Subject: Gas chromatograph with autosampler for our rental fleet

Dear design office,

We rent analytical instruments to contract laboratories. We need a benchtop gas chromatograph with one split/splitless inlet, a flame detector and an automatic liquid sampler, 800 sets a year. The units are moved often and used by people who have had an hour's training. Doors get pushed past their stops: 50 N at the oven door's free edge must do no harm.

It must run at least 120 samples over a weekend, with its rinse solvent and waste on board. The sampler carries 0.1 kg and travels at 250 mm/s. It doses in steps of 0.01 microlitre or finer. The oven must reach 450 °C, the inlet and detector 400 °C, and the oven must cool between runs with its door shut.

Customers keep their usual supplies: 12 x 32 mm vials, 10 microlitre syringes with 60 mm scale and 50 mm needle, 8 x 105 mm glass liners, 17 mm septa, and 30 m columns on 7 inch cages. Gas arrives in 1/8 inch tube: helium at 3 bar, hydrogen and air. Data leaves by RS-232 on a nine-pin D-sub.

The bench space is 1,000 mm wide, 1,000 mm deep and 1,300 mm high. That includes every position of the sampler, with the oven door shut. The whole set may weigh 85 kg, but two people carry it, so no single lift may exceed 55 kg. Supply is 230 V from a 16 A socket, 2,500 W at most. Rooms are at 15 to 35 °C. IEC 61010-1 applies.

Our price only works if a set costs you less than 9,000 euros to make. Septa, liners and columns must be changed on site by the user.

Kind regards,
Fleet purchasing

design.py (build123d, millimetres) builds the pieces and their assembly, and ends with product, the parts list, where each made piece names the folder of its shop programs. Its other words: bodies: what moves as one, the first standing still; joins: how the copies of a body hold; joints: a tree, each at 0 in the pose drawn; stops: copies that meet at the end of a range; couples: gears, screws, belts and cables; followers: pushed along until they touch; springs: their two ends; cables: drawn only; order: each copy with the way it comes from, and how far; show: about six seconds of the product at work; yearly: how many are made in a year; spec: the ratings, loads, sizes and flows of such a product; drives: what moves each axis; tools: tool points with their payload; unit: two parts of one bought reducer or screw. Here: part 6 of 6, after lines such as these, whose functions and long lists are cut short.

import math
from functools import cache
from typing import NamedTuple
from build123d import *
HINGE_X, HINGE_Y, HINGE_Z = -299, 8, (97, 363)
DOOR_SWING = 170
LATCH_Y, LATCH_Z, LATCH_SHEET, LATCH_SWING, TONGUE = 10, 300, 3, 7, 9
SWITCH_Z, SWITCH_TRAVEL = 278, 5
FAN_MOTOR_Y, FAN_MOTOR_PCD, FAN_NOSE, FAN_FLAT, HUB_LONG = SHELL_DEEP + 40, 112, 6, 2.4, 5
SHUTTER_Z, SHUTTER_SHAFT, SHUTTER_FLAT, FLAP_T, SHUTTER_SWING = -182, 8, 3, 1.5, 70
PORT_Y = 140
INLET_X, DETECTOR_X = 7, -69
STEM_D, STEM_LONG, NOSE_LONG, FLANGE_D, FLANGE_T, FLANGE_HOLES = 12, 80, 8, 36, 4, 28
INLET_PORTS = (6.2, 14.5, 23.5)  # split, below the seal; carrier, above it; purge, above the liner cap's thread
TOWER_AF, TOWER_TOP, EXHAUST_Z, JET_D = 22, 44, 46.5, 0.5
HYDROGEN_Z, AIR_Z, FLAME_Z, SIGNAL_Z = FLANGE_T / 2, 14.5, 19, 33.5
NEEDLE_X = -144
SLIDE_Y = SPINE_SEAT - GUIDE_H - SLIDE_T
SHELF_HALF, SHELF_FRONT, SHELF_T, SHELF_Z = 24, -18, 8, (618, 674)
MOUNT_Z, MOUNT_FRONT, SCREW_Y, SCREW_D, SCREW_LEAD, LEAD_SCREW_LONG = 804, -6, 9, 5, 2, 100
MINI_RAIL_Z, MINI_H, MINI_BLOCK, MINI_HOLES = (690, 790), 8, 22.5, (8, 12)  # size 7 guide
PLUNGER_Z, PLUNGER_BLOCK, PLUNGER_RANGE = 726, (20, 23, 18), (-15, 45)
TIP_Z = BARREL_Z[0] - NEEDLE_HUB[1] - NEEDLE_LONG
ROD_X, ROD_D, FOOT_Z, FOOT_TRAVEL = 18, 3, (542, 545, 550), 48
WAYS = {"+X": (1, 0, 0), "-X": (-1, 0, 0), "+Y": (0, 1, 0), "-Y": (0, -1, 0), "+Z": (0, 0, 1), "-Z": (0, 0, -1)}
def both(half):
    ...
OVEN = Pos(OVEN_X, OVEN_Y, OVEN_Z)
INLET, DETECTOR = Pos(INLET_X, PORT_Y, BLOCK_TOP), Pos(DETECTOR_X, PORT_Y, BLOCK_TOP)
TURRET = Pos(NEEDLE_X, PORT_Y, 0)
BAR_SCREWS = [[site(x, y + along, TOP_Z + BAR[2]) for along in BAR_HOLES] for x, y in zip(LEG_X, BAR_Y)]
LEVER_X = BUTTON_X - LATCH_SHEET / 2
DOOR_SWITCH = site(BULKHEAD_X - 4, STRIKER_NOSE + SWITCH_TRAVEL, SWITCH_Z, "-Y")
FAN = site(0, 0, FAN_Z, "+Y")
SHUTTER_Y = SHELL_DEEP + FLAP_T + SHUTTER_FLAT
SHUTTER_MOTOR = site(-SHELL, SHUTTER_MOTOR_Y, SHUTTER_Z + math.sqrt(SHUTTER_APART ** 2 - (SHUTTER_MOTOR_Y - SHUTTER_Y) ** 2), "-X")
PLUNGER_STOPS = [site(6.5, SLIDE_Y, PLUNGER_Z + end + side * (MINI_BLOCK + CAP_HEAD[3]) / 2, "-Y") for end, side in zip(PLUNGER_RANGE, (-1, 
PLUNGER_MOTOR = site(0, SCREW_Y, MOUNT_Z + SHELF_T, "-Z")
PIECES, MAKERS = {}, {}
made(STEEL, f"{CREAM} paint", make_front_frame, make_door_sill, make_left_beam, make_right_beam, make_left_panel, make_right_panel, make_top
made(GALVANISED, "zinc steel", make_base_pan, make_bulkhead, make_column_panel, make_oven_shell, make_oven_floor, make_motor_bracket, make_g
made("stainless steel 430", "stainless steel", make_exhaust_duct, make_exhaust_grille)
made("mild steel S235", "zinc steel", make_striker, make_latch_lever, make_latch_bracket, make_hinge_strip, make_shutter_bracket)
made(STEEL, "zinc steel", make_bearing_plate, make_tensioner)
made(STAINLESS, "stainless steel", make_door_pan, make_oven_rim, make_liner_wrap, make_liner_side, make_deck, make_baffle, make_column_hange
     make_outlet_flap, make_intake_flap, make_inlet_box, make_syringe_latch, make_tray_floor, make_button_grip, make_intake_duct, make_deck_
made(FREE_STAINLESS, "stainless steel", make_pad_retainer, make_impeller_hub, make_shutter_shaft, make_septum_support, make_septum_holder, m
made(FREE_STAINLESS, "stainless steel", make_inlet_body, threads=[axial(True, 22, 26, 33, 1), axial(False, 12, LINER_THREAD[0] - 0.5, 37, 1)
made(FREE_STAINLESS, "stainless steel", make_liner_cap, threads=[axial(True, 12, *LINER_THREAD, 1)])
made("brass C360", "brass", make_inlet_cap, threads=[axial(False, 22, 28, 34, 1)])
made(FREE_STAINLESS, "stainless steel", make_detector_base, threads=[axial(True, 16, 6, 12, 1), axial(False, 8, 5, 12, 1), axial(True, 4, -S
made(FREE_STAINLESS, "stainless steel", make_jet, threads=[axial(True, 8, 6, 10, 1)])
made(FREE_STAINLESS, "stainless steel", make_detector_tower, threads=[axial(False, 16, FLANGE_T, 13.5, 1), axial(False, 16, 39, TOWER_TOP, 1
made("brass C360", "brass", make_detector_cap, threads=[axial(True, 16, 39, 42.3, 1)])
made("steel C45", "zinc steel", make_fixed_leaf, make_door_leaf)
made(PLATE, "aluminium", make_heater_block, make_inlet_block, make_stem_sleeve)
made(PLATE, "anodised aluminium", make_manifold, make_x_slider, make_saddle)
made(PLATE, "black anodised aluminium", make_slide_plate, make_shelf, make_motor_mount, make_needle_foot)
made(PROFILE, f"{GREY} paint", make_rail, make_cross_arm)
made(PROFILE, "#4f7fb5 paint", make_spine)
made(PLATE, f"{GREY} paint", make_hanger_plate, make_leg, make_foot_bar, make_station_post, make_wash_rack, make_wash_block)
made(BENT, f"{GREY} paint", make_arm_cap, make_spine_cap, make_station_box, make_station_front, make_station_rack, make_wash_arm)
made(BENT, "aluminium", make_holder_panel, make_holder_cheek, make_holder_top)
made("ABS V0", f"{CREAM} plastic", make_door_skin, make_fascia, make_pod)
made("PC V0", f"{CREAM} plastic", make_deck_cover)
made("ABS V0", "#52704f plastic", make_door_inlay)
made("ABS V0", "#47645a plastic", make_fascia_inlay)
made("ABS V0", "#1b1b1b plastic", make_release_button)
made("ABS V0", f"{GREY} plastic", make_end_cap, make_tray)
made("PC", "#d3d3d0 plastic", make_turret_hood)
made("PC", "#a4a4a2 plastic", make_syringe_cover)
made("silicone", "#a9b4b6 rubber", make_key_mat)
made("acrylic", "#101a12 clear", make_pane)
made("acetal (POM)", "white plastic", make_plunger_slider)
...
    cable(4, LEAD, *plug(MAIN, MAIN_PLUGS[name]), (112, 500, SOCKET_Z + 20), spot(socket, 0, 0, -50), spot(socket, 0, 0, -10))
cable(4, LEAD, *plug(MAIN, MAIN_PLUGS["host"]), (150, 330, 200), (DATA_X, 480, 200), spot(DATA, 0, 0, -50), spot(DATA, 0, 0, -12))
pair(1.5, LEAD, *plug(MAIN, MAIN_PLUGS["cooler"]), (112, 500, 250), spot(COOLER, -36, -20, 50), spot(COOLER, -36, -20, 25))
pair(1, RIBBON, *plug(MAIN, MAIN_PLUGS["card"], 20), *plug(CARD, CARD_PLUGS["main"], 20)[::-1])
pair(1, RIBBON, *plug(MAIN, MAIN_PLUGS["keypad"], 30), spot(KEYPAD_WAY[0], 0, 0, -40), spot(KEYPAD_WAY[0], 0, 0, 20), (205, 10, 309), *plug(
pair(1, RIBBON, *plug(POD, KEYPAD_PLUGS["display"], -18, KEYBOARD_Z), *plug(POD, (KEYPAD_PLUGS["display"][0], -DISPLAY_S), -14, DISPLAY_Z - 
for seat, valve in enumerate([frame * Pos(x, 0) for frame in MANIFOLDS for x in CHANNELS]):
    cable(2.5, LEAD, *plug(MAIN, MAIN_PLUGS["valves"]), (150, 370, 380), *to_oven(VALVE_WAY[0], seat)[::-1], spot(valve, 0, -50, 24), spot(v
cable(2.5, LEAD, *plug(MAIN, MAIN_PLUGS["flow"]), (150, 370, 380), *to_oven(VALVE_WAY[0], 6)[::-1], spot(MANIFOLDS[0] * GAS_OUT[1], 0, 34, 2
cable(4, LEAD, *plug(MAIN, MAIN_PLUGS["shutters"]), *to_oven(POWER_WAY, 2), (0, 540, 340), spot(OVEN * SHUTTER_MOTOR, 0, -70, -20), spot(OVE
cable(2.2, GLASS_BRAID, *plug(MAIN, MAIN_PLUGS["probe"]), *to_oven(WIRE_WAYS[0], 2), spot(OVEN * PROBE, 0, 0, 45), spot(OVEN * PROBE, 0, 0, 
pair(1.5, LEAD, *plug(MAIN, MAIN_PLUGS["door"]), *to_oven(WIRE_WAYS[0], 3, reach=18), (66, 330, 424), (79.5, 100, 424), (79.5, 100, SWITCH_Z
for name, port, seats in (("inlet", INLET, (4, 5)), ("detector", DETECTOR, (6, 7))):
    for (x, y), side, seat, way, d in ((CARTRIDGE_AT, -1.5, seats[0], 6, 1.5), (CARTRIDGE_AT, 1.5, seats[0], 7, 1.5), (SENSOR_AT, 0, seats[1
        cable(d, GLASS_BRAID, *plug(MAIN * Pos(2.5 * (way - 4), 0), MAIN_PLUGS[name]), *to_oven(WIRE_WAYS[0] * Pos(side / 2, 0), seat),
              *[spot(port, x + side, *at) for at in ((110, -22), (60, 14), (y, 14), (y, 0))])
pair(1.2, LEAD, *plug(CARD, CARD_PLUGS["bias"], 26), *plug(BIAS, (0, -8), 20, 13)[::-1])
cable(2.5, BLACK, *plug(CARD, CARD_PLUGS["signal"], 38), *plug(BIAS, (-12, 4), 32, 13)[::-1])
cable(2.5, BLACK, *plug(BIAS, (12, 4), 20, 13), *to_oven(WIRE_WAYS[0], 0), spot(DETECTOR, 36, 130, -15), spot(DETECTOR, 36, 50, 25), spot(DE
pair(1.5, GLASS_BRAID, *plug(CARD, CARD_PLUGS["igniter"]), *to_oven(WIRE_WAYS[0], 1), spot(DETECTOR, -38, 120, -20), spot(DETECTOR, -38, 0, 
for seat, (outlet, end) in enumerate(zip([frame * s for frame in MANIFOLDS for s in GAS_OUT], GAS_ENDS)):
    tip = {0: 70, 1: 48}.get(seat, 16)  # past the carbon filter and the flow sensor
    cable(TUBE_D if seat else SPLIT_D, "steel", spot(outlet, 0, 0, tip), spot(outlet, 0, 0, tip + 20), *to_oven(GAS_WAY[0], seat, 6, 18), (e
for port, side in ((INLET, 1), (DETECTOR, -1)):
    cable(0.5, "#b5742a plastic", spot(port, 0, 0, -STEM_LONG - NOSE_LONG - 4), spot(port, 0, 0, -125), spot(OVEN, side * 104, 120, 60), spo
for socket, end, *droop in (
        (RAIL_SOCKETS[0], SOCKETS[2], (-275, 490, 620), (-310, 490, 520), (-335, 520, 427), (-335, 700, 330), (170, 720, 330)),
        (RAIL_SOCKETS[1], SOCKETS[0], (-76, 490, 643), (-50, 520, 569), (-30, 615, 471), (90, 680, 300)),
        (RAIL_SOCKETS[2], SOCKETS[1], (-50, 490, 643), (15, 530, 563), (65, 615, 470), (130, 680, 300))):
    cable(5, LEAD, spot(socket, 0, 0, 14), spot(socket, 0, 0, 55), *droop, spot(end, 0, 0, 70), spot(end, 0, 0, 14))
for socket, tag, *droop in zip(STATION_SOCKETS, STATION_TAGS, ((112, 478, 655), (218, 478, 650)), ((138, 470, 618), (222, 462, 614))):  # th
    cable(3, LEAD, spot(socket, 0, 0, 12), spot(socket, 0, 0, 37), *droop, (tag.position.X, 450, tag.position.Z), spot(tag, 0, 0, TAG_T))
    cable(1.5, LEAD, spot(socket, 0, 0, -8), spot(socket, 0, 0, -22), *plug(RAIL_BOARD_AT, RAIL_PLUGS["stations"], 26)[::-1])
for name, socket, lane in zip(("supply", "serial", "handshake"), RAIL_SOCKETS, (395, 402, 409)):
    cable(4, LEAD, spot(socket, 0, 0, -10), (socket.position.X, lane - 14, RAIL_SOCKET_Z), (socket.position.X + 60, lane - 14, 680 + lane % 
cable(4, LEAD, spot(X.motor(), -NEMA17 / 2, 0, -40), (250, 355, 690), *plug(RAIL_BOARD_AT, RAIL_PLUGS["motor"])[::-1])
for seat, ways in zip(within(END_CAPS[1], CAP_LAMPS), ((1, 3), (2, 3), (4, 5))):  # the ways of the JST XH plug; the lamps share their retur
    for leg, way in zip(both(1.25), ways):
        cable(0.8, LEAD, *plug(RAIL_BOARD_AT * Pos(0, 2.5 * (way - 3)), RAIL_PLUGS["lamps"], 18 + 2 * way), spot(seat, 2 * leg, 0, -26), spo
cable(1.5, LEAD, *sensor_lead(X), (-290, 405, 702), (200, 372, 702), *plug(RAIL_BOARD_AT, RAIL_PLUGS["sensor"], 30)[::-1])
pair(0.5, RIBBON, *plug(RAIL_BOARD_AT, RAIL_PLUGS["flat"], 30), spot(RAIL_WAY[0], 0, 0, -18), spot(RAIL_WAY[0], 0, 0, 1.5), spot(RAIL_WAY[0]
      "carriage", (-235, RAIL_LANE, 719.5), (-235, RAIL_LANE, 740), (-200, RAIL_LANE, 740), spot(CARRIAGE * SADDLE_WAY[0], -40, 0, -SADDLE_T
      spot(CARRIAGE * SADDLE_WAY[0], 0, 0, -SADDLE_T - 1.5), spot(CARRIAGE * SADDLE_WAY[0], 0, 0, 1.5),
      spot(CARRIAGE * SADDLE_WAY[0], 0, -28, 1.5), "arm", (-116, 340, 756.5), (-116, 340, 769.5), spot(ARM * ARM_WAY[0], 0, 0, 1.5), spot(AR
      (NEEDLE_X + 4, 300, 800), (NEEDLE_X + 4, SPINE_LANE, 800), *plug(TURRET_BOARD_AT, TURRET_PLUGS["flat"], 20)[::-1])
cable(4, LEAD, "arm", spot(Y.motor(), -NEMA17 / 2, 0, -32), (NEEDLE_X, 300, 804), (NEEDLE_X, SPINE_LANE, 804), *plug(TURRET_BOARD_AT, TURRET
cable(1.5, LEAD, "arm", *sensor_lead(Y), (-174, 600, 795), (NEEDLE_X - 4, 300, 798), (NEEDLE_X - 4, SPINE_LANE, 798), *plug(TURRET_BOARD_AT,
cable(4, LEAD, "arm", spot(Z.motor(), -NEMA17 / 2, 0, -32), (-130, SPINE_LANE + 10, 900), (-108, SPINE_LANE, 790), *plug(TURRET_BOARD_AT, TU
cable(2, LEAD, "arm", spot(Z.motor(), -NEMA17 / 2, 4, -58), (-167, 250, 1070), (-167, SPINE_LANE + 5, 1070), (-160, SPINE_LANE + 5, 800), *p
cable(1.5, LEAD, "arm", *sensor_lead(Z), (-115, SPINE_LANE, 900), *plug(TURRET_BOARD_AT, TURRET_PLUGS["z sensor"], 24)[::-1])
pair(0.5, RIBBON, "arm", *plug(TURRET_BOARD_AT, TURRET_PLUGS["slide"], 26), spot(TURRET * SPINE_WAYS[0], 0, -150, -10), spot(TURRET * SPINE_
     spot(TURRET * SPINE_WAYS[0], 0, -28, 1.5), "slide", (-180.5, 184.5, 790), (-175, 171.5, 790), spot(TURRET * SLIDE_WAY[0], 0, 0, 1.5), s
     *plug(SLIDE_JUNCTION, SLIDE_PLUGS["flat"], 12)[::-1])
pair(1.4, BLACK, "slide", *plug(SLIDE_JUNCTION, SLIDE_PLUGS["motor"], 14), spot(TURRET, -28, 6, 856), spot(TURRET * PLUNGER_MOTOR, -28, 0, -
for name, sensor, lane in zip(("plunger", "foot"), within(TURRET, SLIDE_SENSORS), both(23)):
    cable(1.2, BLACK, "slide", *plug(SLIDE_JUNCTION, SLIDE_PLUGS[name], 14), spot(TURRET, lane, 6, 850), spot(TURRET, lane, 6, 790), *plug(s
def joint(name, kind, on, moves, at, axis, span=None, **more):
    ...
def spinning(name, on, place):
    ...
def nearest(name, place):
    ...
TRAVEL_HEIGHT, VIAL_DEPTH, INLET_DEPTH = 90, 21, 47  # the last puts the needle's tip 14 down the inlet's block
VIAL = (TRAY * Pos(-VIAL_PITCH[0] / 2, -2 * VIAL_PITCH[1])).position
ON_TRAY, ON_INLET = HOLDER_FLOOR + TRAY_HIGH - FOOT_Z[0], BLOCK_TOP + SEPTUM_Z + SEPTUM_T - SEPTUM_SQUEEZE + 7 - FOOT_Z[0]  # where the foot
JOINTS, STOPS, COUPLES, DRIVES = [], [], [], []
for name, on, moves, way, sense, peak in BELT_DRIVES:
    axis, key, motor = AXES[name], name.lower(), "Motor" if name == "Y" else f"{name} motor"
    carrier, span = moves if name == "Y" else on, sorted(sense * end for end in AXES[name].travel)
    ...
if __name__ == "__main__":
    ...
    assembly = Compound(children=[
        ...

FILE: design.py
        *copies("Cap screw M3x10"),  # Cap screw M3x10
        *copies("Block lid"),  # Block lid
        *copies("Inlet box"),  # Inlet box
        *copies("Glass liner"),  # Glass liner
        *copies("Liner seal"),  # Liner seal
        *copies("Liner cap"),  # Liner cap
        *copies("Septum support"),  # Septum support
        *copies("Septum"),  # Septum
        *copies("Septum holder"),  # Septum holder
        *copies("Septum spring"),  # Septum spring
        *copies("Inlet cap"),  # Inlet cap
        *copies("Heater block"),  # Heater block
        *copies("Block jacket"),  # Block jacket
        *copies("Detector base"),  # Detector base
        *copies("Cap screw M3x55"),  # Cap screw M3x55
        *copies("Jet"),  # Jet
        *copies("Detector tower"),  # Detector tower
        *copies("Collector insulator"),  # Collector insulator
        *copies("Collector"),  # Collector
        *copies("Insulator ring"),  # Insulator ring
        *copies("Detector cap"),  # Detector cap
        *copies("Igniter"),  # Igniter
        *copies("Signal socket"),  # Signal socket
        *copies("Column nut"),  # Column nut
        *copies("Front frame"),  # Front frame
        *copies("Door sill"),  # Door sill
        *copies("Bulkhead"),  # Bulkhead
        *copies("Standoff"),  # Standoff
        *copies("Grommet"),  # Grommet
        *copies("Door switch"),  # Door switch
        *copies("Switch plunger"),  # Switch plunger
        *copies("Tapping screw 2.9x6.5"),  # Tapping screw 2.9x6.5
        *copies("Column panel"),  # Column panel
        *copies("Door pan"),  # Door pan
        *copies("Door leaf"),  # Door leaf
        *copies("Fixed leaf"),  # Fixed leaf
        *copies("Stop pin"),  # Stop pin
        *copies("Hinge pin"),  # Hinge pin
        *copies("Striker"),  # Striker
        *copies("Door skin"),  # Door skin
        *copies("Door inlay"),  # Door inlay
        *copies("Door pad"),  # Door pad
        *copies("Pad retainer"),  # Pad retainer
        *copies("Countersunk screw M4x45"),  # Countersunk screw M4x45
        *copies("Hinge strip"),  # Hinge strip
        *copies("Cap screw M4x12"),  # Cap screw M4x12
        *copies("Latch bracket"),  # Latch bracket
        *copies("Nut M3"),  # Nut M3
        *copies("Button screw M3x16"),  # Button screw M3x16
        *copies("Latch lever"),  # Latch lever
        *copies("Button screw M3x12"),  # Button screw M3x12
        *copies("Release button"),  # Release button
        *copies("Latch pivot"),  # Latch pivot
        *copies("Lock nut M4"),  # Lock nut M4
        *copies("Latch spring"),  # Latch spring
        *copies("Pod"),  # Pod
        *copies("Pane"),  # Pane
        *copies("Key mat"),  # Key mat
        *copies("Contact pill"),  # Contact pill
        *copies("Keypad board"),  # Keypad board
        *copies("Display"),  # Display
        *copies("Fascia"),  # Fascia
        *copies("Fascia inlay"),  # Fascia inlay
        *copies("Tapping screw 3.5x16"),  # Tapping screw 3.5x16
        *copies("Heater relay"),  # Heater relay
        *copies("Contactor"),  # Contactor
        *copies("Sampler supply"),  # Sampler supply
        *copies("Button screw M3x5"),  # Button screw M3x5
        *copies("Transformer"),  # Transformer
        *copies("Cap screw M5x8"),  # Cap screw M5x8
        *copies("Bias supply"),  # Bias supply
        *copies("Main board"),  # Main board
        *copies("Detector card"),  # Detector card
        *copies("Button screw M3x6"),  # Button screw M3x6
        *copies("Gas shelf"),  # Gas shelf
        *copies("Rear panel"),  # Rear panel
        *copies("Mains inlet"),  # Mains inlet
        *copies("Cooling fan"),  # Cooling fan
        *copies("Button screw M4x30"),  # Button screw M4x30
        *copies("Panel socket"),  # Panel socket
        *copies("Handshake socket"),  # Handshake socket
        *copies("Supply socket"),  # Supply socket
        *copies("Socket nut"),  # Socket nut
        *copies("Data socket"),  # Data socket
        *copies("Jack screw"),  # Jack screw
        *copies("Exhaust grille"),  # Exhaust grille
        *copies("Shutter bracket"),  # Shutter bracket
        *copies("Button screw M4x8"),  # Button screw M4x8
        *copies("Motor"),  # Motor
        *copies("Motor shaft"),  # Motor shaft
        *copies("Pulley"),  # Pulley
        *copies("Cap screw M3x6"),  # Cap screw M3x6
        *copies("Manifold"),  # Manifold
        *copies("Gas valve"),  # Gas valve
        *copies("Tube fitting"),  # Tube fitting
        *copies("Purge restrictor"),  # Purge restrictor
        *copies("Carbon filter"),  # Carbon filter
        *copies("Flow sensor"),  # Flow sensor
        *copies("Line fitting"),  # Line fitting
        *copies("Fuel restrictor"),  # Fuel restrictor
        *copies("Air restrictor"),  # Air restrictor
        *copies("Shutter belt"),  # Shutter belt
        *copies("Left beam"),  # Left beam
        *copies("Right beam"),  # Right beam
        *copies("Left panel"),  # Left panel
        *copies("Right panel"),  # Right panel
        *copies("Top cover"),  # Top cover
        *copies("Stud M3x10"),  # Stud M3x10
        *copies("Deck cover"),  # Deck cover
        *copies("Cover plug"),  # Cover plug
        *copies("Hot mark"),  # Hot mark
        *copies("Rail"),  # Rail
        *copies("Cable clip"),  # Cable clip
        *copies("Slot nut"),  # Slot nut
        *copies("Station socket"),  # Station socket
        *copies("X guide"),  # X guide
        *copies("Guide block"),  # Guide block
        *copies("Buffer"),  # Buffer
        *copies("Sensor"),  # Sensor
        *copies("Lead bush"),  # Lead bush
        *copies("X motor"),  # X motor
        *copies("X motor shaft"),  # X motor shaft
        *copies("Tensioner"),  # Tensioner
        *copies("Idler stud"),  # Idler stud
        *copies("Idler"),  # Idler
        *copies("X slider"),  # X slider
        *copies("Dowel"),  # Dowel
        *copies("Belt clamp"),  # Belt clamp
        *copies("X belt"),  # X belt
        *copies("Tapping screw 2.9x9.5"),  # Tapping screw 2.9x9.5
        *copies("Rail board"),  # Rail board
        *copies("Button screw M3x25"),  # Button screw M3x25
        *copies("End cap"),  # End cap
        *copies("Status lamp"),  # Status lamp
        *copies("Standby button"),  # Standby button
        *copies("Leg"),  # Leg
        *copies("Hanger plate"),  # Hanger plate
        *copies("Countersunk screw M5x12"),  # Countersunk screw M5x12
        *copies("Station post"),  # Station post
        *copies("Wash block"),  # Wash block
        *copies("Station tag"),  # Station tag
        *copies("Cap screw M5x12"),  # Cap screw M5x12
        *copies("Station box"),  # Station box
        *copies("Station rack"),  # Station rack
        *copies("Station front"),  # Station front
        *copies("Thumb screw M4"),  # Thumb screw M4
        *copies("Wash arm"),  # Wash arm
        *copies("Wash rack"),  # Wash rack
        *copies("Countersunk screw M4x16"),  # Countersunk screw M4x16
        *copies("Foot bar"),  # Foot bar
        *copies("Countersunk screw M5x20"),  # Countersunk screw M5x20
        *copies("Holder top"),  # Holder top
        *copies("Holder cheek"),  # Holder cheek
        *copies("Holder panel"),  # Holder panel
        *copies("Stud M3x20"),  # Stud M3x20
        *copies("Cap screw M5x16"),  # Cap screw M5x16
        *copies("Solvent bottle"),  # Solvent bottle
        *copies("Cross arm"),  # Cross arm
        *copies("Y guide"),  # Y guide
        *copies("Saddle"),  # Saddle
        *copies("Y belt"),  # Y belt
        *copies("Arm cap"),  # Arm cap
        *copies("Button screw M4x12"),  # Button screw M4x12
        *copies("Spine"),  # Spine
        *copies("Spine grommet"),  # Spine grommet
        *copies("Z guide"),  # Z guide
        *copies("Z motor"),  # Z motor
        *copies("Z motor shaft"),  # Z motor shaft
        *copies("Slide plate"),  # Slide plate
        *copies("Shelf"),  # Shelf
        *copies("Plunger guide"),  # Plunger guide
        *copies("Cap screw M2x8"),  # Cap screw M2x8
        *copies("Plunger carriage"),  # Plunger carriage
        *copies("Slide sensor"),  # Slide sensor
        *copies("Cap screw M3x20"),  # Cap screw M3x20
        *copies("Lock nut M3"),  # Lock nut M3
        *copies("Needle foot"),  # Needle foot
        *copies("Foot rod"),  # Foot rod
        *copies("Rod clip"),  # Rod clip
        *copies("Foot spring"),  # Foot spring
        *copies("Plunger slider"),  # Plunger slider
        *copies("Button grip"),  # Button grip
        *copies("Cap screw M2x5"),  # Cap screw M2x5
        *copies("Syringe"),  # Syringe
        *copies("Syringe plunger"),  # Syringe plunger
        *copies("Syringe latch"),  # Syringe latch
        *copies("Thumb screw M3"),  # Thumb screw M3
        *copies("Cap screw M2x25"),  # Cap screw M2x25
        *copies("Z belt"),  # Z belt
        *copies("Balance spring"),  # Balance spring
        *copies("Motor mount"),  # Motor mount
        *copies("Plunger motor"),  # Plunger motor
        *copies("Lead screw"),  # Lead screw
        *copies("Lead nut"),  # Lead nut
        *copies("Cap screw M2.5x12"),  # Cap screw M2.5x12
        *copies("Cap screw M3x35"),  # Cap screw M3x35
        *copies("Set screw M3x6"),  # Set screw M3x6
        *copies("Board spacer"),  # Board spacer
        *copies("Slide board"),  # Slide board
        *copies("Turret board"),  # Turret board
        *copies("Syringe cover"),  # Syringe cover
        *copies("Turret hood"),  # Turret hood
        *copies("Cover catch"),  # Cover catch
        *copies("Spine cap"),  # Spine cap
        *copies("Countersunk screw M4x12"),  # Countersunk screw M4x12
        *copies("Cap screw M4x16"),  # Cap screw M4x16
        *copies("Tray"),  # Tray
        *copies("Tray floor"),  # Tray floor
    ])

product = {
    "name": "Gas chromatograph with a three-axis liquid sampler",
    "yearly": 800,
    "pieces": PIECES,
    "bodies": BODIES,
    "joins": JOINS,
    "joints": JOINTS + [
        joint("plunger", "slide", "slide", "plunger", (NEEDLE_X, PORT_Y + SLIDE_Y - MINI_H, PLUNGER_Z), WAYS["+Z"], PLUNGER_RANGE),
        spinning("lead screw", "slide", TURRET * PLUNGER_MOTOR),
        joint("foot", "slide", "slide", "foot", FOOT_RODS[0].position, WAYS["+Z"], (0, FOOT_TRAVEL)),
        spinning("fan", "frame", OVEN * FAN * Pos(0, 0, FAN_MOTOR_Y)),
        joint("shutters", "hinge", "frame", "shutters", (OVEN * Pos(0, SHUTTER_Y, SHUTTER_Z)).position, WAYS["-X"], (0, SHUTTER_SWING)),
        spinning("shutter rotor", "frame", OVEN * SHUTTER_MOTOR),
        joint("latch", "hinge", "frame", "latch", (LEVER_X, LATCH_Y, LATCH_Z), WAYS["+X"], (0, LATCH_SWING)),
        joint("door", "hinge", "frame", "door", (HINGE_X, HINGE_Y, HINGE_Z[0]), WAYS["-Z"], (0, DOOR_SWING), after={"latch": LATCH_SWING}, holds_by="hand"),
        joint("door switch", "slide", "frame", "door switch", DOOR_SWITCH.position, heading(DOOR_SWITCH), (0, SWITCH_TRAVEL))],
    "followers": [{"joint": "door switch", "between": ["Switch plunger-1", "Striker-1"], "toward": 1}],
    "stops": STOPS + [{"joint": "plunger", "at": end, "between": ["Plunger carriage-1", nearest("Cap screw M3x6", TURRET * stop)]} for end, stop in zip(PLUNGER_RANGE, PLUNGER_STOPS)]
    + [{"joint": "foot", "at": 0, "between": ["Rod clip-3", "Shelf-2"]}, {"joint": "door", "at": DOOR_SWING, "between": ["Door leaf-1", "Stop pin-1"]}]
    + [{"joint": "latch", "at": end, "between": ["Latch lever-1", "Bulkhead-1"]} for end in (0, LATCH_SWING)],
    "couples": COUPLES + [
        {"follows": "lead screw", "drive": "plunger", "ratio": 360 / SCREW_LEAD, "between": ["Lead screw-1", "Lead nut-1"], "unit": True},
        {"follows": "shutter rotor", "drive": "shutters", "between": ["Pulley-1", "Shutter pulley-1"], "belt": "Shutter belt-1"}],
    "drives": DRIVES + [
        {"joint": "plunger", "by": ["Plunger motor-1", "Lead screw-1"], "rated": 30, "peak": 55, "speed": 50},
        {"joint": "fan", "by": ["Fan motor-1", "Fan shaft-1"], "rated": 0.18, "peak": 0.25, "speed": 7800},
        {"joint": "shutters", "by": ["Motor-1", "Motor shaft-1"], "rated": 0.33, "peak": 0.42, "speed": 45}],
    "tools": [{"on": "Syringe-1", "at": [NEEDLE_X, PORT_Y, TIP_Z], "payload_kg": 0.1}],
    "springs": [{"copy": f"Foot spring-{k + 1}", "from": ["foot", [NEEDLE_X + x, PORT_Y, FOOT_Z[2]]], "to": ["slide", [NEEDLE_X + x, PORT_Y, SHELF_Z[0]]]} for k, x in enumerate(both(ROD_X))]
    + [{"copy": f"{name}-1", "from": [low, list(place.position)], "to": [high, list(place.position + Vector(0, 0, SPRINGS[name]["fitted_length"]))]}
       for name, place, low, high in (("Latch spring", LATCH_SPRING, "frame", "latch"), ("Balance spring", BALANCE_SPRING, "slide", "arm"))],

    # Mains, 230 V 16 A, from the inlet's breaker: to the transformer unit, to the sampler's supply, and through the contactor to the fan motor (0.3 A)
    #   and, by the solid state relay, to the oven heater (8.7 A). The door switch lies in the contactor's coil circuit. Base, rear panel and oven have earth studs.
    #   Each zone's twin Pt100 goes by five wires to a 24-bit converter of its own (1 mA, 0.01 K). When the second element reads too hot, the controller drops
    #   the contactor and the cartridge heaters' common return.
    # 24 V 12 A, from the transformer unit to the main board (8 A fuse): two cartridge heaters (2.1 A each, MOSFETs), six valves (0.1 A each), the shutter
    #   stepper (1.2 A, DRV8825), the cooling fan, the contactor's coil, the relay's input and the detector card. The board's 5 V 2 A feed keypad, display,
    #   pressure sensors and flow sensor. RS-232 goes to the sampler, and by the D-sub socket to the data system, which takes the chromatogram.
    # The detector card makes a quiet 5 V for its electrometer (three ranges, 0.02 pA to 2 uA) and 2.5 V 1.5 A for the igniter, and feeds the bias supply,
    #   whose floating 200 V lie in the collector's lead.
    # 24 V 4.5 A, from the sampler's supply by the power lead to the rail board: X stepper (1.5 A, DRV8825), X sensor, the stations' tags, lamps and stand-by button;
    #   then by the rolling flat cables to the turret board: Y and Z steppers (1.2 A each) and plunger stepper (0.7 A), a DRV8825 each, the Z motor's brake (0.25 A) and two sensors;
    #   and by a flat cable to the slide board: plunger stepper, its home sensor and the foot's sensor.
    # The STOP key sets a latch on the main board, which cuts the shutters' driver, the contactor (fan and oven heater), the cartridge heaters and the hydrogen,
    #   and drops a wire of the handshake lead. That, a pulled lead or the stand-by button sets the rail board's latch, which cuts the sampler's four drivers and the brake's coil.
    #   Both latches wake set, and every controller with a drive reads its latch; after START the axes home anew. Only Z has a brake, and no axis has an encoder.
    "cables": CABLES,
    "order": ORDER,
    "show": [{"move": {"x": VIAL.X - NEEDLE_X, "y": VIAL.Y - PORT_Y, "shutters": 40, "fan": -1080}, "seconds": 1.9},
             {"move": {"z": ON_TRAY}, "seconds": 0.15},
             {"move": {"z": ON_TRAY - VIAL_DEPTH, "foot": VIAL_DEPTH}, "seconds": 0.25},
             {"move": {"plunger": 30, "fan": -1800}, "seconds": 0.7},
             {"move": {"z": ON_TRAY, "foot": 0}, "seconds": 0.25},
             {"move": {"z": TRAVEL_HEIGHT}, "seconds": 0.5},
             {"move": {"x": INLET_X - NEEDLE_X, "y": 0, "shutters": 0, "fan": -2880}, "seconds": 1.3},
             {"move": {"z": ON_INLET}, "seconds": 0.6},
             {"move": {"z": ON_INLET - INLET_DEPTH, "foot": INLET_DEPTH}, "seconds": 0.25},
             {"move": {"plunger": PLUNGER_RANGE[0], "fan": -3600}, "seconds": 0.9},
             {"move": {"z": ON_INLET, "foot": 0}, "seconds": 0.25},
             {"move": {"z": 0}, "seconds": 0.25}],
    # The mass is an estimate: 48 kg for the body and 25 kg for the sampler. The detector's 0.1 bar is its leak test; in work the restrictors leave it a few pascals.
    "spec": {"grams": 73000, "volts": 230, "watts": 2500, "hot": {"Oven heater-1": 450, "Cartridge heater-1": 400, "Cartridge heater-2": 400},
             "flows": [{"of": "helium", "bar": 3, "in": spot(INLET, 0, 8, INLET_PORTS[1]), "out": spot(INLET, 0, 0, -STEM_LONG - 4)},
                       *[{"of": "helium", "bar": 3, "in": spot(INLET, 0, 0, -30), "out": spot(INLET, 0, 8, z)} for z in INLET_PORTS[::2]],
                       {"of": "air", "bar": 0.1, "in": spot(DETECTOR, 10, 0, AIR_Z), "out": spot(DETECTOR, 0, 9, EXHAUST_Z)},
                       {"of": "hydrogen", "bar": 0.1, "in": spot(DETECTOR, 0, 16, HYDROGEN_Z), "out": spot(DETECTOR, 0, -9, EXHAUST_Z)}]},
}
